Our bench spectrophotometer has a sample compartment that takes drop-in accessories.
Users who measure one sample at a time need a single cuvette holder on a round base, and they swap blank and sample many times a day.

1. Volume is 5,000 a year. It is a middle-priced accessory.
2. It takes standard square cuvettes, 12.4 to 12.6 mm outside and 45 mm tall, without play. The pocket keeps to the standard 12.65 to 13.0 mm clear. Inserting or withdrawing a cuvette takes at most 3 N, with at least 12 mm left to grip.
3. Each cuvette stands within 1 degree of upright and of square to the beam.
4. The mount is fixed; heights are from its datum plane.
   - Tapered spigot: 42.4 mm across at the datum, 37.8 mm at 13 mm, with a flat magnetic-steel top 37.7 mm across at 15.6 mm, its edge chamfered by 0.5 mm.
   - Slot in the spigot: 6.2 mm wide, from 16 mm radius outward, on the beam side.
   - Three radial 70-degree V-grooves, 120 degrees apart, 3.3 mm wide at their mouths 1.8 mm up: one at 58.7 mm radius on the beam side, two at 55 mm.
   - Drain hole: 11 mm, at 50.3 mm radius, 1 mm up, beam side.
5. The beam is horizontal, up to 4 mm wide and 8 mm high. It crosses the radius squarely, 50.3 mm from the axis and 35 mm up, and meets the cuvette 8.5 mm above its underside. Nothing near it may glare.
6. Everything, cuvette included, stays inside a 150 mm circle and below 80 mm.
7. It goes in one way round, one-handed, without tools. It stays seated while cuvettes are changed, and lifts off with 10 to 25 N.
8. With the base held, it survives 100 N upward on its grip and 50 N inward at the pocket's mouth.
9. A 4 mL spill in the pocket leaves through the mount's hole. The pocket can be taken off for washing.
10. Use is indoors, 5 to 40 °C, with water, buffer, ethanol and 70% ethanol wipes.
11. It weighs at most 120 g and stands by itself on a bench.

**Design reasoning**

The hard number in this brief is one degree. A cuvette must stand square and upright to that every time, on a base that is lifted out and dropped back by hand. I start there and let the latch, the grip and the drainage follow.

**Where the degree goes**

A plain close-fitting pocket fails at once. At 12.65 mm clear, a 12.4 mm cuvette can turn by about 0.25/12.4 rad, or 1.2 degrees, and it rattles. So the cuvette has to be pushed against fixed faces. Two springs, one per direction, would do it, but one leaf on the diagonal seats it on two walls at once and stays out of the beam. It bears on the cuvette's outer edge, in a channel that stands out from the pocket's corner.

A moulded pocket needs draft, and a drafted wall would lean the cuvette. I put two round ribs on each of the two seating walls, with their lines of crest upright, while the walls keep half a degree. The ribs touch 5.5 mm from the cuvette's middle, outside its 10 mm light path. From ribs to opposite wall the pocket is 12.70 mm at the floor and 12.95 mm toward the top, inside the standard.

Next is the mount. The spigot and its slot could locate the holder, but a socket needs clearance to go on. With 0.15 mm a side on the spigot and 0.1 mm on a key in the slot, the base could turn by 0.25/19 rad, or 0.8 degree. That is nearly the whole budget. The three grooves are better. Three V-shaped keels under the base, 2 mm high with flanks 70 degrees apart, settle into them without play. Socket and key only guide. They bring the keels within about 1.0 mm of centre, and the grooves catch them from 1.25 mm. The key has a pointed foot, 0.6 mm wide, which finds the slot from 2.8 mm aside.

The pocket is a separate tower, because it must come off for washing. Two 6.0 mm posts under its foot pass through the top shell with clearance and enter a 6.1 mm hole and slot in the lower shell, the piece with the keels. With posts and hole held to 0.04 mm either way, and the slot's width no looser (its limit isn't in the model yet), play is 0.18 mm at worst. Over 22 mm between posts that is 0.47 degree. Locating the tower on the top shell would add the shells' own play. Height and uprightness do still run through that shell: the foot sits on its seats, whose sleeves stand on the lower shell.

**Holding on without a catch**

Drawing a cuvette out lifts the holder 50.3 mm off its axis. I estimate that the leaf presses with up to 2.9 N, so each wall carries 2.05 N. At a friction of 0.2 the drag is 0.2 × (2.9 + 2.05 + 2.05) = 1.4 N. About the line through the two far keels, 27.5 mm beyond the axis, 1.4 N makes 109 N·mm. The holder's weight of 1 N, taken on the axis, resists with only some 28 N·mm, so it would tip. The spigot has no undercut for a catch, but it has a steel top.

Three 10 × 4 mm N42 magnets sit above it, behind a 1.3 mm skin and 0.4 mm of air. I estimate 16.5 N seated, which gives 454 N·mm, four times the drag. With the weight, release is about 17.5 N. A gap 0.2 mm wider or narrower moves that to roughly 15 or 20 N, so it has to be measured.

The grip belongs on the axis. Pulling at the tower would peel the base off at about 17.5 × 27.5/77.8 = 6 N, tilting it with a cuvette inside. So a stem carries a 32 mm cap, with 18 mm of finger room below it and its top 50 mm up. The cap is light blue so that it is seen in a dark compartment. The hub below covers the magnets, which rise above the deck's underside.

**Shells, tower and spring**

The disc is 125 mm across because the keel under the tower reaches 61 mm from the axis, squeezed between drain hole and rim. A solid ABS disc 15 mm thick would weigh about 175 g even with its socket cut out, so I make two shells with 2.2 mm walls. A pointed lug on the rim shows which way round it goes.

At 5,000 a year I choose injection moulding for both shells, tower and cap. The shells and cap pull straight. The lower one has socket, key and keels in one tool half, so they stay true to each other. The visible rim of the upper one has 3 degrees of draft for texture. All three are ABS. The tower is black PBT-GF30: it is stiffer, bears ethanol well and holds the close posts. It needs slides for its two windows and for the channel's housing, which narrows toward the foot.

The leaf is hard 301 stainless, 0.2 × 2.6 mm, stamped and formed. A cuvette flattens its bow by about 1.3 mm. Its lower end is screwed under the pocket's floor, so a cuvette can't drag it out, and its upper end slides on the channel wall. It flexes at every swap, many times a day, so its stress has to be worked out against fatigue before release.

**Where a spill goes**

The spring channel is open at the bottom, so the pocket drains through it. Below, a floor falling 3 degrees leads to a 7.5 mm tube that passes right through the lower shell and ends above the mount's hole. The post openings lie in raised seats under the clamped foot. A puddle on the open deck must be wiped, since the land round the foot stands 0.4 mm above it.

**Putting it together**

I buy the magnets, six 2.9 × 9.5 mm thread-forming screws, one 2.9 × 6.5 mm and two M3 washers. Magnets are bonded into the lower shell, same pole up. The cap goes on the stem, with its screw from inside, and the shells close. The leaf is screwed into the tower, and the tower's posts go in. Two screws on washers pull it down; the posts end 0.3 mm short of the bottom, so the force clamps foot, seat, sleeve and lower shell. Three base screws finish it.

**Check against the brief**

- Volume and price: processes suit 5,000 a year; not costed.
- Cuvette fit: sprung, and 12.70 to 12.95 mm clear on nominal sizes. That leaves only 0.05 mm at each end for moulding, so the pocket is to be gauged. Grip is met, with 16.5 mm proud. Force is about 1.5 N at most by estimate with a 12.5 mm cuvette, and a little more with 12.6 mm; to be tested.
- One degree: square to 0.47 degree at the dowels' worst. Uprightness depends on the moulded seats and sleeves. Both to be gauged.
- Mount: the keels fit the grooves, and the socket clears the spigot by 0.15 mm a side. Met on nominal sizes; to be tried on a mount.
- Beam: met. Windows of 6.5 × 10.5 mm are centred 35 mm up and 8.5 mm above the floor. The walls are black and the leaf lies outside the windows; glare to be tested.
- Room: met. The lug sweeps a 132 mm circle, and the cuvette's top is at 71.5 mm.
- One way round, one hand, no tools: met by key and cap. Staying seated and the 17.5 N release: to be tested.
- 100 N on the grip: the cap's plate is the place to watch, at an estimated 30 MPa or so where it meets its spigot. ABS yields at about 40 MPa and that corner is drawn sharp, so it must get a radius. To be tested.
- 50 N at the mouth: at the sleeves' feet it makes 50 × 46 = 2,300 N·mm. Two screws at an estimated 300 N resist with 2 × 300 × 4.8, or about 2,900, a thin margin. Creep need take only a fifth of the screws' force to use it up, so the force left after ageing must be worked out, and the sleeves' feet widened if it is too low. I expect the tower to lean some 2 degrees and spring back. To be tested. On the mount, the magnets let go first, at about 9 N.
- Spill: the path is there; to be tested with 4 mL. Washing is met: the tower comes off with two screws. How many refittings the posts' threads bear is still to be found by trial.
- Temperature: met, since ABS softens near 90 °C and N42 magnets serve to about 80 °C, against 40 °C. Ethanol can craze stressed ABS, so repeated wiping and spills are to be tested on the screwed shells and cap. Buffer spares the plastics, but its salt can pit the leaf and screws: spills must be rinsed out, and a soak test is open. Acetone and bleach must be kept away.
- Mass: met, about 100 g. Standing on a bench: met, on the keels' crests.

design.py (build123d, millimetres) builds the pieces and their assembly, and ends with product, the parts list, where each made piece names the folder of its shop programs. Its other words: bodies: what moves as one, the first standing still; joins: how the copies of a body hold; joints: a tree, each at 0 in the pose drawn; loose: taken away before the rest moves; flexible: thin and springy; stops: copies that meet at the end of a range; order: each copy with the way it comes from, and how far; show: about six seconds of the product at work; comes_out: pulls right out; prop: only held or worked on; bends: pressed aside as the other moves; yearly: how many are made in a year; spec: the ratings, loads, sizes and flows of such a product; tolerances: datums, sizes and fits that matter, by piece.

FILE: design.py
"""Single cuvette holder on a round drop-in base, for a bench spectrophotometer."""
import math

from build123d import *


# Moulding
WALL = 2.2
THIN_WALL, RIB = 1.6, 1.3
SHOW_DRAFT, DRAFT, FINE_DRAFT = 3, 1, 0.5

# Disc: two shells with a shadow gap between them; heights are from the bench
DISC_R = 62.5
BOTTOM_Z, SEAM_Z, DECK_Z = 2, 9, 17
SEAM_GAP = 0.3
SKIRT_Z = SEAM_Z + SEAM_GAP
LOWER_DRAFT = 5
EDGE_R = 0.7
LUG_TIP, LUG_SIDE = 66.5, 8
LUG_CORE_R, LUG_CORE_W = 63.8, 2.4
LIP_R, LIP_T, LIP_H, LIP_PLAY = 61, 1.1, 1.8, 0.4  # half lap that closes the seam

# Hub, with a step on its tower side, and the knob
HUB_R, HUB_Z, HUB_DRAFT, HUB_EDGE_R = 28.3, 28, 8, 1.5
STEP_X, STEP_ANGLE, STEP_Z = 14, 32, 24.5
STEM_R, STEM_DRAFT, STEM_ROOT_R = 10, 1.5, 2
CAP_D, CAP_H, CAP_Z = 32, 4, 46
CAP_DISH = 0.3
CAP_WALL, CAP_GAP, CAP_RING_R = 2.6, 0.6, 9
SPIGOT_AF, SPIGOT_H, SPIGOT_PLAY = 6.4, 8, 0.15  # hexagon that keys the cap
STEM_Z = CAP_Z + CAP_H - CAP_WALL - CAP_GAP
SPIGOT_Z = CAP_Z + CAP_H - CAP_WALL - SPIGOT_H

# Low T-shaped land on the deck, and the tower's recess in it
LAND_Z, LAND_W, LAND_X = 17.4, 33, 47
TOWER_X = -50.3
FOOT_W, FOOT_R, FOOT_X, FOOT_GAP = 31, 60.7, 41.7, 0.45
RECESS_Z, RECESS_T, FOOT_T = 15.5, 2.8, 2.2
UNDER_RECESS_Z = RECESS_Z - RECESS_T
SEAT_FROM, SEAT_NOSE = 6.5, 6  # a seat at each end of the recess, on which the foot is clamped
SUMP_Z, SUMP_FALL = 14, 3  # the floor between the seats falls to the drain
DRAIN_D, DRAIN_PLAY, DRIP_Z = 7.5, 0.3, 1.2

# Two posts under the tower's foot pass through sleeves of the upper base and dowel into collars of the lower one
POST_Y, POST_D, POST_CHAMFER, POST_END_GAP = 11, 6, 0.3, 0.3
POST_PLAY, POST_SLOT = 0.1, 0.6
SLEEVE_D, SLEEVE_BORE, SLEEVE_WEB = 9.8, 6.8, 3
COLLAR_Z, SEAT_RIB_X = SEAM_Z, 20.5

CUVETTE_W, CUVETTE_H, CUVETTE_PATH = 12.5, 45, 10  # standard cuvette
TOWER_W, TOWER_H, TOWER_BEVEL, BEVEL_R = 16.8, 39.5, 1.5, 1.5
EAR_ANGLE, EAR_REACH, EAR_FOOT_W, EAR_TOP_W = 225, 11.7, 4.8, 7.4
POCKET_W, POCKET_R = 13.4, 0.6  # standard cuvette holder: 12.7 to 12.95 clear of the datum ribs
LEAD_IN, MOUTH_H, MOUTH_ANGLE = 0.5, 1.8, 30
WINDOW_W, WINDOW_H, WINDOW_R, WINDOW_Z = 6.5, 10.5, 2.6, 19.5
BEAM_H = 8.5  # standard beam height above the floor
FLOOR_Z = WINDOW_Z - BEAM_H
PLINTH_H = FLOOR_Z - THIN_WALL
PLINTH_R, CEILING_R, BOSS_ROOT_R = 1, 0.85, 0.4  # half the wall in the plinth's corners, a quarter at its boss
DATUM_R, DATUM_TOP_R, DATUM_PITCH = 1.2, 0.8, 11  # the ribs bear outside the cuvette's clear width
CHANNEL_REACH, CHANNEL_TOP_W = 10.7, 5
CHANNEL_FROM, CHANNEL_FOOT_W = 6, 3
CHANNEL_BACK = 10.4  # where the spring's leg bears, at the floor

# Leaf spring, drawn relaxed: a cuvette's edge flattens its bow by LEAF_PRESS, against 1.8 to 2.9 N for 12.4 to 12.6 mm
LEAF_T, LEAF_W, LEAF_BEND_R, LEAF_PRESS = 0.2, 2.6, 1.5, 1.3
LEAF_EYE_D, LEAF_HOLE_D, LEAF_TIP_R = 6, 3.2, 0.8
EYE_Z, KNEE_Z, CREST_Z, TOE_Z, TIP_Z = 2.4, 11.5, 22, 35, 37

# The instrument's own mount is a steel-topped spigot with a slot, and round it three radial V-grooves of the keels' angle.
# The magnets draw the keels' flanks into the grooves, which alone set place, angle and height.
# The socket (0.15 clear a side) and its pointed key (0.1) only guide the keels to them
SOCKET_R, SOCKET_Z, SOCKET_TAPER, THROAT_Z = 21, 16, 10, 13
KEY_W, KEY_TIP_W, KEY_DEPTH, KEY_SHOULDER_Z, KEY_Z = 6, 0.6, 2.5, 11, 6
KEEL_L, KEEL_CREST, KEEL_FLANK = 4.5, 0.8, 35
KEELS = ((58.7, 180), (55, 60), (55, 300))  # radius and angle; the first is under the tower
MAGNET_D, MAGNET_H, MAGNET_CIRCLE_R = 10, 4, 11.5  # N42: together about 16.5 N on steel 0.4 under the socket's ceiling
MAGNET_SKIN, MAGNET_PLAY = 1.3, 0.15
MAGNET_Z = SOCKET_Z + MAGNET_SKIN
KEEPER_GAP = 0.4

# The upper end of that mount, cut off level with the keels' crests: its arms and grooves run on below
ARM_W, ARM_Z, ARM_DRAIN_D = 18, 1, 11
PAD_W, PAD_Z, GROOVE_L = 8, 1.8, 8
SOCKET_PLAY, KEY_PLAY, KEY_SLOT_R = 0.15, 0.1, 16
STRIKER_T, STRIKER_GAP, STRIKER_CHAMFER = 2, 0.4, 0.5
STRIKER_Z = SOCKET_Z - STRIKER_GAP - STRIKER_T

# Screws, bosses and ribs
SCREW_D, SCREW_L, LEAF_SCREW_L, SCREW_POINT, SCREW_HEAD_D = 2.9, 9.5, 6.5, 2.3, 5.5
WASHER_D, WASHER_BORE, WASHER_T = 7, 3.2, 0.5  # a tower screw's 300 N make 10 MPa under it
PILOT_D, TOWER_PILOT_D, PILOT_DEPTH, CLEAR_D = 2.3, 2.5, 8.2, 3.4
SCREW_COUNT, SCREW_CIRCLE_R, SCREW_ANGLE = 3, 34, 60
BOSS_D, BOSS_Z, WELL_D, POST_WELL_D, RIB_H = 6, 7, 6.6, 7.6, 3.5
HEAD_Z, LOWER_RIB_Z = BOSS_Z - WALL, 8.7
HEAD_H, CROSS_W, CROSS_L = 2.4, 0.7, 3

ON_BASE = (Align.CENTER, Align.CENTER, Align.MIN)
UNDER_TOP = (Align.CENTER, Align.CENTER, Align.MAX)


def lean(height, angle):
    """How far a drafted face moves sideways over that height."""
    return height * math.tan(math.radians(angle))


def level(z):
    return Plane.XY.offset(z)


def post_places(x=TOWER_X):
    return Locations((x, -POST_Y), (x, POST_Y))


def screw_places():
    return PolarLocations(SCREW_CIRCLE_R, SCREW_COUNT, start_angle=SCREW_ANGLE)


def turned(*corners):
    """A solid of revolution through (radius, height) or (radius, height, fillet) corners."""
    with BuildPart() as body:
        with BuildSketch(Plane.XZ) as half:
            Polygon(*[corner[:2] for corner in corners], align=None)
            for r, z, *radius in corners:
                if radius:
                    fillet(half.vertices().sort_by_distance((r, z, 0))[0], radius[0])
        revolve(axis=Axis.Z)
    return body.part


def lug_outline():
    """The square-tipped pointer on the rim, beside the tower."""
    with BuildSketch() as lug:
        with Locations((LUG_SIDE / math.sqrt(2) - LUG_TIP, 0)):
            RectangleRounded(LUG_SIDE, LUG_SIDE, EDGE_R, rotation=45)
    return lug.sketch


def lug_core():
    """The slot that cores the lug's upper half out from inside."""
    with BuildSketch() as slot, Locations((LUG_SIDE / 2 - LUG_CORE_R, 0)):
        SlotOverall(LUG_SIDE, LUG_CORE_W)
    return slot.sketch


def foot_outline(grow=0):
    """The tower's foot, about the disc's axis: straight on three sides, and following the rim."""
    with BuildSketch() as foot:
        Circle(FOOT_R + grow)
        with Locations((grow - FOOT_X, 0)):
            Rectangle(DISC_R, FOOT_W + 2 * grow, align=(Align.MAX, Align.CENTER), mode=Mode.INTERSECT)
        fillet(foot.vertices(), EDGE_R + grow)
    return foot.sketch


def step_outline(grow=0):
    """The sector that is stepped down in the hub, facing the tower."""
    def half_width(x):
        return lean(x, STEP_ANGLE) + grow / math.cos(math.radians(STEP_ANGLE))

    near, far = STEP_X - grow, HUB_R + WALL
    with BuildSketch() as step:
        Polygon((-near, -half_width(near)), (-near, half_width(near)),
                (-far, half_width(far)), (-far, -half_width(far)), align=None)
        fillet(step.vertices(), EDGE_R + grow)
    return step.sketch


def rim_r(z):
    """The radius of the upper base's rim at that height."""
    return DISC_R - lean(z - SKIRT_Z, SHOW_DRAFT)


def recess():
    """The room for the tower's foot: two seats, and between them a floor that falls to the drain."""
    nose = SEAT_NOSE / 2
    with BuildPart() as room:
        with BuildSketch(level(LAND_Z)):
            add(foot_outline(FOOT_GAP))
        extrude(amount=SUMP_Z - LAND_Z, taper=DRAFT)
        funnel = turned((0, SUMP_Z), (FOOT_W, SUMP_Z + lean(FOOT_W, SUMP_FALL)), (FOOT_W, LAND_Z), (0, LAND_Z))
        add(Pos(X=TOWER_X) * funnel, mode=Mode.INTERSECT)
        with BuildSketch(level(SUMP_Z)), Locations((TOWER_X, 0)), PolarLocations(0, 2, start_angle=90):
            Polygon((SEAT_FROM, nose), (SEAT_FROM, -nose), (SEAT_FROM + FOOT_W, -nose - FOOT_W),
                    (SEAT_FROM + FOOT_W, nose + FOOT_W), align=None)
        extrude(amount=RECESS_Z - SUMP_Z, taper=SHOW_DRAFT, mode=Mode.SUBTRACT)
    return room.part


def upper_outside():
    """Deck, land, lug, hub and stem, before they are hollowed."""
    with BuildPart() as body:
        add(turned((0, SKIRT_Z), (DISC_R, SKIRT_Z), (rim_r(LAND_Z), LAND_Z, EDGE_R), (0, LAND_Z)))
        with BuildSketch(level(SKIRT_Z)):
            Rectangle(LAND_X, LAND_W, align=(Align.MAX, Align.CENTER))
            with Locations((-LAND_X, 0)):
                Rectangle(DISC_R, 2 * DISC_R, align=(Align.MAX, Align.CENTER))
        extrude(amount=LAND_Z - SKIRT_Z, mode=Mode.INTERSECT)
        add(turned((0, SKIRT_Z), (DISC_R, SKIRT_Z), (rim_r(DECK_Z), DECK_Z, EDGE_R), (HUB_R, DECK_Z, EDGE_R),
                   (HUB_R - lean(HUB_Z - DECK_Z, HUB_DRAFT), HUB_Z, HUB_EDGE_R), (STEM_R, HUB_Z, STEM_ROOT_R),
                   (STEM_R - lean(STEM_Z - HUB_Z, STEM_DRAFT), STEM_Z, EDGE_R), (0, STEM_Z)))
        with BuildSketch(level(SKIRT_Z)):
            add(lug_outline())
        extrude(amount=LAND_Z - SKIRT_Z, taper=SHOW_DRAFT)
        with BuildSketch(level(HUB_Z)):
            add(step_outline())
        extrude(amount=STEP_Z - HUB_Z, taper=SHOW_DRAFT, mode=Mode.SUBTRACT)
        add(recess(), mode=Mode.SUBTRACT)
        with BuildSketch(level(STEM_Z)):
            RegularPolygon(SPIGOT_AF / 2 + SPIGOT_PLAY, 6, major_radius=False)
        extrude(amount=SPIGOT_Z - STEM_Z, taper=FINE_DRAFT, mode=Mode.SUBTRACT)
    return body.part


def upper_room():
    """The hollow under the deck, with its wall kept even round step, recess and spigot."""
    deck, hub, stem = DECK_Z - WALL, HUB_Z - WALL, STEM_Z - WALL
    rebate_r, rebate_z = LIP_R + LIP_PLAY, SKIRT_Z + LIP_H
    with BuildPart() as room:
        add(turned((0, SKIRT_Z), (rebate_r, SKIRT_Z), (rebate_r - lean(LIP_H, SHOW_DRAFT), rebate_z),
                   (DISC_R - WALL, rebate_z), (DISC_R - WALL - lean(deck - rebate_z, SHOW_DRAFT), deck, EDGE_R),
                   (HUB_R - WALL + lean(WALL, HUB_DRAFT), deck, WALL),
                   (HUB_R - WALL - lean(hub - DECK_Z, HUB_DRAFT), hub, EDGE_R), (STEM_R - WALL, hub, 2 * STEM_ROOT_R),
                   (STEM_R - WALL - lean(stem - hub, STEM_DRAFT), stem, EDGE_R), (0, stem)))
        with BuildSketch(level(HUB_Z)):
            add(step_outline(WALL))
        extrude(amount=STEP_Z - WALL - HUB_Z, taper=SHOW_DRAFT, mode=Mode.SUBTRACT)
        with BuildSketch(level(DECK_Z)):
            add(foot_outline(FOOT_GAP + WALL))
        extrude(amount=UNDER_RECESS_Z - DECK_Z, taper=SHOW_DRAFT, mode=Mode.SUBTRACT)
        with BuildSketch(level(STEM_Z)):
            Circle(SPIGOT_AF / 2 + WALL)
        extrude(amount=SPIGOT_Z - WALL - STEM_Z, taper=STEM_DRAFT, mode=Mode.SUBTRACT)
        # Two deep ribs carry the tower's seats to the hub
        with BuildSketch(level(hub)), post_places(-SEAT_RIB_X):
            Rectangle(-TOWER_X - SEAT_RIB_X, THIN_WALL, align=(Align.MAX, Align.CENTER))
        extrude(amount=SKIRT_Z - hub, taper=FINE_DRAFT, mode=Mode.SUBTRACT)
    return room.part


def make_upper_base():
    deck, hub = DECK_Z - WALL, HUB_Z - WALL
    with BuildPart() as shell:
        add(upper_outside())
        add(upper_room(), mode=Mode.SUBTRACT)
        extrude(level(SKIRT_Z) * lug_core(), amount=UNDER_RECESS_Z - SKIRT_Z, taper=SHOW_DRAFT, mode=Mode.SUBTRACT)
        # Keeper ribs over the magnets
        with BuildSketch(level(hub + THIN_WALL)), PolarLocations(STEM_R - WALL / 2, SCREW_COUNT):
            Rectangle(HUB_R - WALL / 2 - STEM_R, RIB, align=(Align.MIN, Align.CENTER))
        extrude(amount=MAGNET_Z + MAGNET_H + KEEPER_GAP - hub - THIN_WALL, taper=FINE_DRAFT)
        # Ribs under the deck
        with BuildSketch(level(deck + THIN_WALL)), PolarLocations(HUB_R + WALL, SCREW_COUNT):
            Rectangle(LIP_R - HUB_R - WALL, RIB, align=(Align.MIN, Align.CENTER))
        extrude(amount=-RIB_H - THIN_WALL, taper=FINE_DRAFT)
        # Screw bosses
        with BuildSketch(level(deck)), screw_places():
            Circle(BOSS_D / 2)
        extrude(amount=BOSS_Z - deck, taper=DRAFT)
        with Locations(level(BOSS_Z)), screw_places():
            Cylinder(PILOT_D / 2, PILOT_DEPTH, align=ON_BASE, mode=Mode.SUBTRACT)
        # Sleeves under the seats, and between them the drain tube, which leads spills out through the lower base
        with BuildSketch(level(UNDER_RECESS_Z)):
            with post_places():
                Circle(SLEEVE_D / 2)
            with Locations((TOWER_X, 0)):
                Rectangle(SLEEVE_WEB, 2 * POST_Y)
        extrude(amount=COLLAR_Z - UNDER_RECESS_Z, taper=DRAFT)
        with BuildSketch(level(UNDER_RECESS_Z)), Locations((TOWER_X, 0)):
            Circle(DRAIN_D / 2 + RIB)
        extrude(amount=DRIP_Z - UNDER_RECESS_Z, taper=FINE_DRAFT)
        with BuildSketch(level(DRIP_Z)), Locations((TOWER_X, 0)):
            Circle(DRAIN_D / 2)
        extrude(amount=RECESS_Z - DRIP_Z, taper=FINE_DRAFT, mode=Mode.SUBTRACT)
        with BuildSketch(level(COLLAR_Z)), post_places():
            Circle(SLEEVE_BORE / 2)
        extrude(amount=RECESS_Z - COLLAR_Z, taper=FINE_DRAFT, mode=Mode.SUBTRACT)
        # Cap screw
        with Locations(level(SPIGOT_Z)):
            Cylinder(CLEAR_D / 2, WALL, align=UNDER_TOP, mode=Mode.SUBTRACT)
    return shell.part


def lower_outside():
    """The lower disc and its half of the lug, before they are hollowed."""
    with BuildPart() as body:
        add(turned((0, BOTTOM_Z), (DISC_R - lean(SEAM_Z - BOTTOM_Z, LOWER_DRAFT), BOTTOM_Z, EDGE_R),
                   (DISC_R, SEAM_Z), (0, SEAM_Z)))
        with BuildSketch(level(SEAM_Z)):
            add(lug_outline())
        extrude(amount=BOTTOM_Z - SEAM_Z, taper=LOWER_DRAFT)
    return body.part


def socket_r(z):
    """The socket's radius at that height: a taper, then a nearly straight throat."""
    return SOCKET_R - lean(min(z, THROAT_Z) - BOTTOM_Z, SOCKET_TAPER) - lean(max(z - THROAT_Z, 0), DRAFT)


def key():
    """The rib in the socket that allows one angle only. Its pointed foot finds the mount's slot."""
    with BuildPart() as rib:
        shoulder_w = KEY_W - 2 * lean(SOCKET_Z - KEY_SHOULDER_Z, FINE_DRAFT)
        for z, width in ((KEY_Z, KEY_TIP_W), (KEY_SHOULDER_Z, shoulder_w), (SOCKET_Z, KEY_W)):
            with BuildSketch(level(z)), Locations((KEY_DEPTH - socket_r(z), 0)):
                Rectangle(2 * KEY_DEPTH, width, align=(Align.MAX, Align.CENTER))
        loft(ruled=True)
    return rib.part


def keel():
    """A radial rib of V section with a narrow flat crest, on which the holder also stands on the bench."""
    with BuildPart() as rib:
        for z in (0, BOTTOM_Z):
            with BuildSketch(level(z)):
                Rectangle(KEEL_L + 2 * lean(z, SHOW_DRAFT), KEEL_CREST + 2 * lean(z, KEEL_FLANK))
        loft(ruled=True)
    return rib.part


def lower_hollows():
    """What is cored from below: the socket with its key, the screw wells and the lug."""
    with BuildPart() as hollows:
        add(turned((0, BOTTOM_Z), (SOCKET_R, BOTTOM_Z), (socket_r(THROAT_Z), THROAT_Z), (socket_r(SOCKET_Z), SOCKET_Z, EDGE_R),
                   (0, SOCKET_Z)))
        add(key(), mode=Mode.SUBTRACT)
        with BuildSketch(level(BOTTOM_Z)), screw_places():
            Circle(WELL_D / 2)
        extrude(amount=HEAD_Z - BOTTOM_Z, taper=SHOW_DRAFT)
        with BuildSketch(level(BOTTOM_Z)), post_places():
            Circle(POST_WELL_D / 2)
        extrude(amount=HEAD_Z + WASHER_T - BOTTOM_Z, taper=DRAFT)
        with BuildSketch(level(BOTTOM_Z)), Locations((-DISC_R, 0)):
            Circle(LUG_CORE_W / 2)
        extrude(amount=SEAM_Z - THIN_WALL - BOTTOM_Z, taper=DRAFT)
    return hollows.part


def make_lower_base():
    floor, roof, lip_z = BOTTOM_Z + WALL, SOCKET_Z + WALL, SEAM_Z + LIP_H
    inner_r, cup_r = LIP_R - LIP_T, MAGNET_D / 2 + MAGNET_PLAY
    with BuildPart() as shell:
        add(lower_outside())
        # Lip, hollow and the socket's wall, cored out behind the key
        with BuildSketch(level(SEAM_Z)):
            Circle(LIP_R)
        extrude(amount=LIP_H, taper=SHOW_DRAFT)
        add(turned((0, floor), (inner_r - lean(lip_z - floor, LOWER_DRAFT), floor, EDGE_R), (inner_r, lip_z), (0, lip_z)),
            mode=Mode.SUBTRACT)
        add(turned((0, BOTTOM_Z), (HUB_R, BOTTOM_Z), (HUB_R, floor), (socket_r(floor) + WALL, floor, WALL / 2),
                   (socket_r(THROAT_Z) + WALL, THROAT_Z), (socket_r(roof) + WALL, roof, WALL), (0, roof)))
        with BuildSketch(level(roof)), Locations((KEY_DEPTH - WALL - socket_r(SOCKET_Z), 0)):
            Rectangle(KEY_W, KEY_W - 2 * THIN_WALL, align=(Align.MAX, Align.CENTER))
        extrude(amount=KEY_SHOULDER_Z - roof, taper=SHOW_DRAFT, mode=Mode.SUBTRACT)
        # Keels, and ribs that carry the magnets' pull out to them
        for radius, angle in KEELS:
            with PolarLocations(radius, 1, start_angle=angle):
                add(keel())
        with BuildSketch(level(floor)):
            for radius, angle in KEELS[1:]:
                with PolarLocations(SOCKET_R, 1, start_angle=angle):
                    Rectangle(radius + WALL - SOCKET_R, THIN_WALL, align=(Align.MIN, Align.CENTER))
            with post_places(0):
                Rectangle(DISC_R, THIN_WALL, align=(Align.MAX, Align.CENTER))
            Circle(LIP_R, mode=Mode.INTERSECT)
            Circle(SOCKET_R, mode=Mode.SUBTRACT)
        extrude(amount=LOWER_RIB_Z - floor, taper=DRAFT)
        # Screw wells, their tops clear of the ribs, and the collars on which the sleeves stand
        with BuildSketch(level(floor)), screw_places():
            Circle(WELL_D / 2 + THIN_WALL)
        extrude(amount=BOSS_Z - floor, taper=SHOW_DRAFT)
        with Locations(level(BOSS_Z)), screw_places():
            Cylinder(WELL_D / 2, LOWER_RIB_Z - BOSS_Z, align=ON_BASE, mode=Mode.SUBTRACT)
        with BuildSketch(level(floor)), post_places():
            Circle(POST_WELL_D / 2 + THIN_WALL)
        extrude(amount=COLLAR_Z - floor, taper=SHOW_DRAFT)
        add(lower_hollows(), mode=Mode.SUBTRACT)
        # Magnet cups
        with BuildSketch(level(roof)), PolarLocations(MAGNET_CIRCLE_R, SCREW_COUNT):
            Circle(cup_r + RIB)
        extrude(amount=MAGNET_Z + MAGNET_H - roof, taper=SHOW_DRAFT)
        with Locations(level(MAGNET_Z)), PolarLocations(MAGNET_CIRCLE_R, SCREW_COUNT):
            Cylinder(cup_r, MAGNET_H, align=ON_BASE, mode=Mode.SUBTRACT)
        # A hole and a slot for the tower's posts
        with BuildSketch(level(BOSS_Z)):
            with Locations((TOWER_X, -POST_Y)):
                Circle((POST_D + POST_PLAY) / 2)
            with Locations((TOWER_X, POST_Y)):
                SlotCenterToCenter(POST_SLOT, POST_D + POST_PLAY, rotation=90)
        extrude(amount=COLLAR_Z - BOSS_Z, mode=Mode.SUBTRACT)
        # Holes for the screws and the drain tube
        with BuildSketch(level(BOSS_Z)):
            with screw_places():
                Circle(CLEAR_D / 2)
            with post_places():
                Circle(CLEAR_D / 2)
            with Locations((TOWER_X, 0)):
                Circle(DRAIN_D / 2 + RIB + DRAIN_PLAY)
        extrude(amount=BOTTOM_Z - BOSS_Z, mode=Mode.SUBTRACT)
    return shell.part


def diagonal(z, start, end, width):
    """A rectangle at that height, along the tower's diagonal."""
    with BuildSketch(level(z)) as strip:
        with PolarLocations((start + end) / 2, 1, start_angle=EAR_ANGLE):
            Rectangle(end - start, width)
    return strip.sketch


def datum_rib():
    """A round, tapered rib with one upright line of crest, which keeps the cuvette square to the beam."""
    with BuildPart() as rib:
        for z, radius in ((FLOOR_Z, DATUM_R), (TOWER_H, DATUM_TOP_R)):
            with BuildSketch(level(z)):
                Circle(radius, align=(Align.MIN, Align.CENTER))
        loft(ruled=True)
    return rib.part


def tower_pocket():
    """The room for cuvette and spring, its floor flat out to the walls. The spring's channel runs on through the floor, and drains it."""
    with BuildPart() as pocket:
        with BuildSketch(level(TOWER_H)):
            RectangleRounded(POCKET_W, POCKET_W, POCKET_R)
        extrude(amount=FLOOR_Z - TOWER_H, taper=FINE_DRAFT)
        loft([diagonal(PLINTH_H, CHANNEL_FROM, CHANNEL_BACK, CHANNEL_FOOT_W),
              diagonal(TOWER_H, CHANNEL_FROM - WALL, CHANNEL_REACH, CHANNEL_TOP_W)], ruled=True)
        # Two datum ribs on each of the walls that face the spring
        with PolarLocations(CUVETTE_W / 2, 2, angular_range=180), GridLocations(0, DATUM_PITCH, 1, 2):
            add(datum_rib(), mode=Mode.SUBTRACT)
        # Lead-in
        with BuildSketch(level(TOWER_H)):
            RectangleRounded(POCKET_W + 2 * LEAD_IN, POCKET_W + 2 * LEAD_IN, POCKET_R + LEAD_IN)
        extrude(amount=-MOUTH_H, taper=MOUTH_ANGLE)
    return pocket.part


def window_outline():
    with BuildSketch(Plane.XZ) as window, Locations((0, WINDOW_Z)):
        RectangleRounded(WINDOW_W, WINDOW_H, WINDOW_R)
    return window.sketch


def tower_plinth():
    """The hollow under the pocket's floor, round the boss for the spring's eye."""
    grow = lean(PLINTH_H, FINE_DRAFT)
    with BuildPart() as plinth:
        with BuildSketch():
            RectangleRounded(POCKET_W, POCKET_W, PLINTH_R)
        extrude(amount=PLINTH_H, taper=FINE_DRAFT)
        fillet(plinth.edges().group_by(Axis.Z)[-1], CEILING_R)
        with BuildSketch(level(PLINTH_H)):
            Circle(BOSS_D / 2)
        extrude(amount=EYE_Z + LEAF_T - PLINTH_H, taper=FINE_DRAFT, mode=Mode.SUBTRACT)
        fillet(plinth.faces().sort_by(Axis.Z)[-1].inner_wires()[0].edges(), BOSS_ROOT_R)
        extrude(diagonal(0, CHANNEL_FROM - grow, CHANNEL_BACK + grow, CHANNEL_FOOT_W + 2 * grow), amount=PLINTH_H, taper=FINE_DRAFT)
        with Locations(level(PLINTH_H)):
            Cylinder(TOWER_PILOT_D / 2, PLINTH_H, align=UNDER_TOP)
    return plinth.part


def post():
    """A dowel with a pilot hole for its screw, hanging from z = 0."""
    end, radius = BOSS_Z + POST_END_GAP - RECESS_Z, POST_D / 2
    dowel_top, bore = COLLAR_Z - RECESS_Z, TOWER_PILOT_D / 2
    return turned((bore, 0), (radius + lean(-dowel_top, FINE_DRAFT), 0), (radius, dowel_top), (radius, end + POST_CHAMFER),
                  (radius - POST_CHAMFER, end), (bore, end))


def make_tower():
    with BuildPart() as tower:
        with BuildSketch(level(FOOT_T)) as outline:
            Rectangle(TOWER_W, TOWER_W)
            chamfer(outline.vertices().group_by(Axis.Y)[0], TOWER_BEVEL)
            fillet(outline.vertices().sort_by_distance((TOWER_W, -TOWER_W, 0))[:2], BEVEL_R)
        extrude(amount=TOWER_H - FOOT_T, taper=FINE_DRAFT)
        loft([diagonal(FOOT_T, 0, EAR_REACH, EAR_FOOT_W), diagonal(TOWER_H, 0, EAR_REACH, EAR_TOP_W)], ruled=True)
        with BuildSketch(level(FOOT_T)), Locations((-TOWER_X, 0)):
            add(foot_outline())
        extrude(amount=-FOOT_T, taper=DRAFT)
        add(tower_pocket(), mode=Mode.SUBTRACT)
        add(tower_plinth(), mode=Mode.SUBTRACT)
        extrude(window_outline(), amount=TOWER_W, both=True, mode=Mode.SUBTRACT)
        # Posts, which end short of the collars' floors so that the screws pull the foot onto its seats
        with post_places(0):
            add(post())
    return tower.part


def cap_outside():
    """The dished, round-edged disc, before it is hollowed."""
    edge = (CAP_D - CAP_H) / 2
    with BuildPart() as body:
        with BuildSketch(Plane.XZ):
            with BuildLine():
                Polyline((0, CAP_H - CAP_DISH), (0, 0), (edge, 0))
                ThreePointArc((edge, 0), (CAP_D / 2, CAP_H / 2), (edge, CAP_H))
                TangentArc((0, CAP_H - CAP_DISH), (edge, CAP_H), tangent=(1, 0))
            make_face()
        revolve(axis=Axis.Z)
    return body.part


def make_knob_cap():
    ceiling = CAP_H - CAP_WALL
    with BuildPart() as cap:
        add(cap_outside())
        # Hollow underside, a ring that bears on the stem's rim, and the hexagon spigot
        hollow_r = CAP_D / 2 - CAP_WALL
        add(turned((0, 0), (hollow_r, 0), (hollow_r - lean(ceiling, SHOW_DRAFT), ceiling, EDGE_R), (0, ceiling)),
            mode=Mode.SUBTRACT)
        with BuildSketch(level(ceiling)):
            Circle(CAP_RING_R)
            Circle(CAP_RING_R - RIB, mode=Mode.SUBTRACT)
        extrude(amount=-CAP_GAP)
        with BuildSketch(level(ceiling)):
            RegularPolygon(SPIGOT_AF / 2, 6, major_radius=False)
        extrude(amount=-SPIGOT_H, taper=FINE_DRAFT)
        with Locations(level(ceiling - SPIGOT_H)):
            Cylinder(PILOT_D / 2, SPIGOT_H, align=ON_BASE, mode=Mode.SUBTRACT)
    return cap.part


def leaf_corners():
    """The spring's middle line as (reach, height): eye, heel, knee, crest, toe and tip."""
    half = LEAF_T / 2
    leg, crest = CHANNEL_BACK - half, CUVETTE_W / math.sqrt(2) - LEAF_PRESS + half
    return [(0, EYE_Z + half), (leg, EYE_Z + half), (leg, KNEE_Z), (crest, CREST_Z), (leg, TOE_Z), (leg, TIP_Z)]


def make_leaf_spring():
    """A bowed leaf, clamped by its eye, whose toe comes to slide on the channel's wall under load."""
    with BuildPart() as leaf:
        with BuildSketch(Plane.XZ):
            with BuildLine():
                FilletPolyline(*leaf_corners(), radius=LEAF_BEND_R + LEAF_T / 2)
            trace(line_width=LEAF_T)
        extrude(amount=LEAF_W / 2, both=True)
        fillet(leaf.edges().filter_by(Axis.X).group_by(Axis.Z)[-1], LEAF_TIP_R)
        with Locations(level(EYE_Z)):
            Cylinder(LEAF_EYE_D / 2, LEAF_T, align=ON_BASE)
            Cylinder(LEAF_HOLE_D / 2, LEAF_T, align=ON_BASE, mode=Mode.SUBTRACT)
    return leaf.part


def make_screw(length):
    """A bought thread-forming screw with a cross-recessed pan head."""
    radius, head_r = SCREW_D / 2, SCREW_HEAD_D / 2
    with BuildPart() as screw:
        add(turned((0, -length), (radius - SCREW_POINT / 2, -length), (radius, SCREW_POINT - length), (radius, 0),
                   (head_r, 0), (head_r, HEAD_H, HEAD_H / 2), (0, HEAD_H)))
        with BuildSketch(level(HEAD_H)):
            Rectangle(CROSS_L, CROSS_W)
            Rectangle(CROSS_W, CROSS_L)
        extrude(amount=-HEAD_H / 2, mode=Mode.SUBTRACT)
    return screw.part


def make_washer():
    with BuildPart() as washer:
        Cylinder(WASHER_D / 2, WASHER_T, align=ON_BASE)
        Cylinder(WASHER_BORE / 2, WASHER_T, align=ON_BASE, mode=Mode.SUBTRACT)
    return washer.part


def make_magnet():
    with BuildPart() as magnet:
        Cylinder(MAGNET_D / 2, MAGNET_H, align=ON_BASE)
        chamfer(magnet.edges().filter_by(GeomType.CIRCLE), 0.2)
    return magnet.part


def make_cuvette():
    """The user's standard cuvette, a prop for the holder to work on."""
    with BuildPart() as cuvette:
        Box(CUVETTE_W, CUVETTE_W, CUVETTE_H, align=ON_BASE)
        with Locations(level((CUVETTE_W - CUVETTE_PATH) / 2)):
            Box(CUVETTE_PATH, CUVETTE_PATH, CUVETTE_H, align=ON_BASE, mode=Mode.SUBTRACT)
    return cuvette.part


def key_slot():
    """The slot in the mount's spigot that takes the socket's key."""
    with BuildSketch() as slot, Locations((-KEY_SLOT_R, 0)):
        Rectangle(SOCKET_R, KEY_W + 2 * KEY_PLAY, align=(Align.MAX, Align.CENTER))
    return slot.sketch


def make_mount():
    """The upper end of the instrument's accessory mount, a prop for the holder to seat on."""
    with BuildPart() as mount:
        add(turned((0, 0), *[(socket_r(z) - SOCKET_PLAY, z) for z in (0, THROAT_Z, STRIKER_Z)], (0, STRIKER_Z)))
        extrude(level(ARM_Z) * key_slot(), amount=STRIKER_Z, mode=Mode.SUBTRACT)
        # An arm out to each keel, and on it a pad with a radial V-groove
        for radius, angle in KEELS:
            with PolarLocations(0, 1, start_angle=angle):
                Box(radius + KEEL_L / 2, ARM_W, ARM_Z, align=(Align.MIN, Align.CENTER, Align.MIN))
            across = Plane.YZ.rotated((0, 0, angle)).offset(radius)
            with BuildSketch(across):
                Rectangle(PAD_W, PAD_Z, align=(Align.CENTER, Align.MIN))
            extrude(amount=KEEL_L / 2, both=True)
            with BuildSketch(across):
                foot, mouth = KEEL_CREST / 2, KEEL_CREST / 2 + lean(PAD_Z, KEEL_FLANK)
                Polygon((-foot, 0), (foot, 0), (mouth, PAD_Z), (-mouth, PAD_Z), align=None)
            extrude(amount=GROOVE_L / 2, both=True, mode=Mode.SUBTRACT)
        # A way through for what the drain tube lets out
        with Locations((TOWER_X, 0)):
            Cylinder(ARM_DRAIN_D / 2, ARM_Z, align=ON_BASE, mode=Mode.SUBTRACT)
    return mount.part


def make_mount_striker():
    """The steel top of the mount's spigot, on which the magnets pull."""
    with BuildPart() as striker:
        with BuildSketch():
            Circle(socket_r(STRIKER_Z + STRIKER_T) - SOCKET_PLAY)
            add(key_slot(), mode=Mode.SUBTRACT)
        extrude(amount=STRIKER_T)
        chamfer(striker.edges().group_by(Axis.Z)[-1], STRIKER_CHAMFER)
    return striker.part


if __name__ == "__main__":
    upward = (180, 0, 0)
    screw, washer, magnet = make_screw(SCREW_L), make_washer(), make_magnet()
    magnet_places = [Pos(Z=MAGNET_Z) * place for place in PolarLocations(MAGNET_CIRCLE_R, SCREW_COUNT)]
    under_bosses = [place * Location((0, 0, HEAD_Z), upward) for place in screw_places()]
    under_posts = [place * Location((0, 0, HEAD_Z), upward) for place in post_places()]
    assembly = Compound(children=[
        Location((0, 0, 0)) * make_lower_base(),  # Lower base-1
        Location((0, 0, 0)) * make_upper_base(),  # Upper base-1
        Location((TOWER_X, 0, RECESS_Z)) * make_tower(),  # Tower-1
        Location((TOWER_X, 0, RECESS_Z), (0, 0, EAR_ANGLE)) * make_leaf_spring(),  # Leaf spring-1
        Location((TOWER_X, 0, RECESS_Z + EYE_Z), upward) * make_screw(LEAF_SCREW_L),  # Leaf screw-1
        *[Pos(Z=WASHER_T) * place * washer for place in under_posts],  # Washer
        *[place * screw for place in under_posts],  # Tower screw
        Location((0, 0, CAP_Z)) * make_knob_cap(),  # Knob cap-1
        Location((0, 0, SPIGOT_Z - WALL), upward) * screw,  # Cap screw-1
        *[place * magnet for place in magnet_places],  # Magnet
        *[place * screw for place in under_bosses],  # Base screw
        Location((TOWER_X, 0, RECESS_Z + FLOOR_Z)) * make_cuvette(),  # Cuvette-1
        Location((0, 0, 0)) * make_mount(),  # Mount-1
        Location((0, 0, STRIKER_Z)) * make_mount_striker(),  # Mount striker-1
    ])

UP, DOWN = [0, 0, 1], [0, 0, -1]
MAGNETS = [f"Magnet-{n + 1}" for n in range(SCREW_COUNT)]
BASE_SCREWS = [f"Base screw-{n + 1}" for n in range(SCREW_COUNT)]
CUVETTE_LIFT = 40
CUVETTE_GRIP = [TOWER_X, 0, RECESS_Z + FLOOR_Z + CUVETTE_H - 5]
CUVETTE_DRAG = ["Leaf spring-1", ["Cuvette-1", "Tower-1"]]
DOWEL_Z, DOWEL_BAND = COLLAR_Z - 1, [-0.04, 0.04]
KNOB_GRIP = [0, 0, CAP_Z + CAP_H / 2]
MOUNT_NAME, MOUNT = "spectrophotometer's accessory mount, upper end", ["Mount-1", "Mount striker-1"]
HOLDER_LIFT = 20
RELEASE_PULL = [[0, 17.5], [0.7, 11.6], [2.7, 4.6], [5.7, 2], [14, 1], [HOLDER_LIFT, 1]]

product = {
    "name": "Single cuvette holder with base, for a laboratory spectrophotometer",
    "yearly": 5000,
    "pieces": {
        "Lower base": {"folder": "lower_base", "material": "ABS", "finish": "#2b2928 plastic"},
        "Upper base": {"folder": "upper_base", "material": "ABS", "finish": "#2b2928 plastic"},
        "Tower": {"folder": "tower", "material": "PBT-GF30", "finish": "#222121 plastic"},
        "Knob cap": {"folder": "knob_cap", "material": "ABS", "finish": "#7fa0c4 plastic"},
        "Leaf spring": {"folder": "leaf_spring", "material": "stainless spring steel 301", "finish": "stainless steel", "flexible": True},
        "Leaf screw": {"bought": f"TAPPING {SCREW_D}x{LEAF_SCREW_L}", "material": "stainless steel 304", "finish": "stainless steel"},
        "Washer": {"bought": "ISO7089 M3", "material": "stainless steel 304", "finish": "stainless steel"},
        "Tower screw": {"bought": f"TAPPING {SCREW_D}x{SCREW_L}", "material": "stainless steel 304", "finish": "stainless steel"},
        "Cap screw": {"bought": f"TAPPING {SCREW_D}x{SCREW_L}", "material": "stainless steel 304", "finish": "stainless steel"},
        "Base screw": {"bought": f"TAPPING {SCREW_D}x{SCREW_L}", "material": "stainless steel 304", "finish": "stainless steel"},
        "Magnet": {"bought": f"MAGNET {MAGNET_D}x{MAGNET_H}"},
        "Cuvette": {"bought": "cuvette 12.5 x 12.5 x 45, 10 mm path", "material": "glass", "finish": "clear", "grams": 6, "prop": True},
        "Mount": {"bought": MOUNT_NAME, "material": "PBT-GF30", "finish": "black plastic", "prop": True},
        "Mount striker": {"bought": MOUNT_NAME, "material": "stainless steel 430", "finish": "stainless steel", "prop": True},
    },
    "bodies": {"mount": MOUNT,
               "holder": ["Lower base-1", "Upper base-1", "Tower-1", "Leaf spring-1", "Leaf screw-1", "Washer-1", "Washer-2",
                          "Tower screw-1", "Tower screw-2", "Knob cap-1", "Cap screw-1", *MAGNETS, *BASE_SCREWS],
               "cuvette": ["Cuvette-1"]},
    "joins": [[name, "Lower base-1", "glue"] for name in MAGNETS],
    "joints": [{"name": "holder", "type": "slide", "on": "mount", "moves": "holder", "at": [0, 0, THROAT_Z],
                "axis": UP, "range": [0, HOLDER_LIFT], "comes_out": True},
               {"name": "cuvette", "type": "slide", "on": "holder", "moves": "cuvette", "at": [TOWER_X, 0, RECESS_Z + FLOOR_Z],
                "axis": UP, "range": [0, CUVETTE_LIFT], "loose": True}],
    # The holder stops in the mount's grooves, and the cuvette on the pocket's floor; upward both come right out
    "stops": [{"joint": "holder", "at": 0, "between": ["Lower base-1", "Mount-1"]},
              {"joint": "cuvette", "at": 0, "between": ["Cuvette-1", "Tower-1"]}],
    "bends": [["Leaf spring-1", "Cuvette-1"]],
    "order": [
        {"put": ["Lower base-1"]},
        {"put": MAGNETS, "from": UP, "travel": 10},
        {"group": "top", "steps": [
            {"put": ["Upper base-1"]},
            {"put": ["Knob cap-1"], "from": UP, "travel": 15},
            {"put": ["Cap screw-1"], "from": DOWN, "travel": 50}]},
        {"put": ["@top"], "from": UP, "travel": 25},
        {"group": "tower", "steps": [
            {"put": ["Tower-1"]},
            {"put": ["Leaf spring-1"], "from": DOWN, "travel": 50},
            {"put": ["Leaf screw-1"], "from": DOWN, "travel": 20}]},
        {"put": ["@tower"], "from": UP, "travel": 15},
        {"put": ["Washer-1", "Washer-2"], "from": DOWN, "travel": 10},
        {"put": ["Tower screw-1", "Tower screw-2"], "from": DOWN, "travel": 20},
        {"put": BASE_SCREWS, "from": DOWN, "travel": 20},
        {"put": MOUNT, "from": DOWN, "travel": HOLDER_LIFT},
        {"put": ["Cuvette-1"], "from": UP, "travel": CUVETTE_LIFT},
    ],
    "show": [{"move": {"cuvette": CUVETTE_LIFT}, "seconds": 2}, {"move": {"holder": HOLDER_LIFT}, "seconds": 1},
             {"move": {"holder": 0}, "seconds": 1}, {"move": {"cuvette": 0}, "seconds": 2}],
    # Posts and collars are held close, which keeps the pocket within 0.1 and half a degree of the keels
    "tolerances": {
        "Tower": {"features": [{"at": [0, y, DOWEL_Z - RECESS_Z], "d": POST_D, "size": DOWEL_BAND} for y in (-POST_Y, POST_Y)]},
        "Lower base": {"features": [{"at": [TOWER_X, -POST_Y, DOWEL_Z], "d": POST_D + POST_PLAY, "size": DOWEL_BAND}]},
    },
    "spec": {
        "grams": 100,
        "mates": [["Tower-1", "cuvette holder"]],
        "wetted": ["Cuvette-1", "Tower-1", "Leaf spring-1", "Leaf screw-1", "Upper base-1"],  # the sample, and a spill's way out
        "meets": ["water", "ethanol"],
        "range_c": [5, 40],
        "loads": [{"on": "Knob cap-1", "newtons": 100, "way": UP, "at": KNOB_GRIP},
                  {"on": "Tower-1", "newtons": 50, "way": [1, 0, 0], "at": [TOWER_X - TOWER_W / 2, 0, RECESS_Z + TOWER_H]}],
        "acts": [
            {"act": "lift", "mate": "bench", "grip": "Knob cap-1", "at": KNOB_GRIP, "by": [], "source": "worked",
             "curve": [[0, 0], [1, 1], [80, 1]]},
            # The mount, with the steel that the magnets pull on, belongs to the instrument
            {"act": "seat on the mount", "joint": "holder", "from": HOLDER_LIFT, "to": 0, "grip": "Knob cap-1", "at": KNOB_GRIP,
             "hold": "Mount-1", "by": MAGNETS, "source": "worked", "curve": [[lift, -pull] for lift, pull in RELEASE_PULL[::-1]]},
            # Over half of the drag in these two curves is friction (0.2) on the datum ribs, against which the leaf presses the cuvette
            {"act": "cuvette into holder", "joint": "cuvette", "from": CUVETTE_LIFT, "to": 0, "grip": "Cuvette-1", "at": CUVETTE_GRIP,
             "hold": "Lower base-1", "by": CUVETTE_DRAG, "source": "worked",
             "curve": [[40, 0], [17.4, 0], [16.5, 0.1], [11.5, 1.5], [11, 1.2], [0.1, 1.2], [0, 1.5]]},
            {"act": "cuvette out of holder", "joint": "cuvette", "from": 0, "to": CUVETTE_LIFT, "grip": "Cuvette-1", "at": CUVETTE_GRIP,
             "hold": "Lower base-1", "by": CUVETTE_DRAG, "source": "worked",
             "curve": [[0, 1.4], [1, 1.3], [11, 1.3], [11.5, 1], [17.4, 0.1], [40, 0.1]]},
            {"act": "pull off the mount", "joint": "holder", "from": 0, "to": HOLDER_LIFT, "grip": "Knob cap-1", "at": KNOB_GRIP,
             "hold": "Mount-1", "by": MAGNETS, "source": "worked", "curve": RELEASE_PULL},
        ],
    },
}
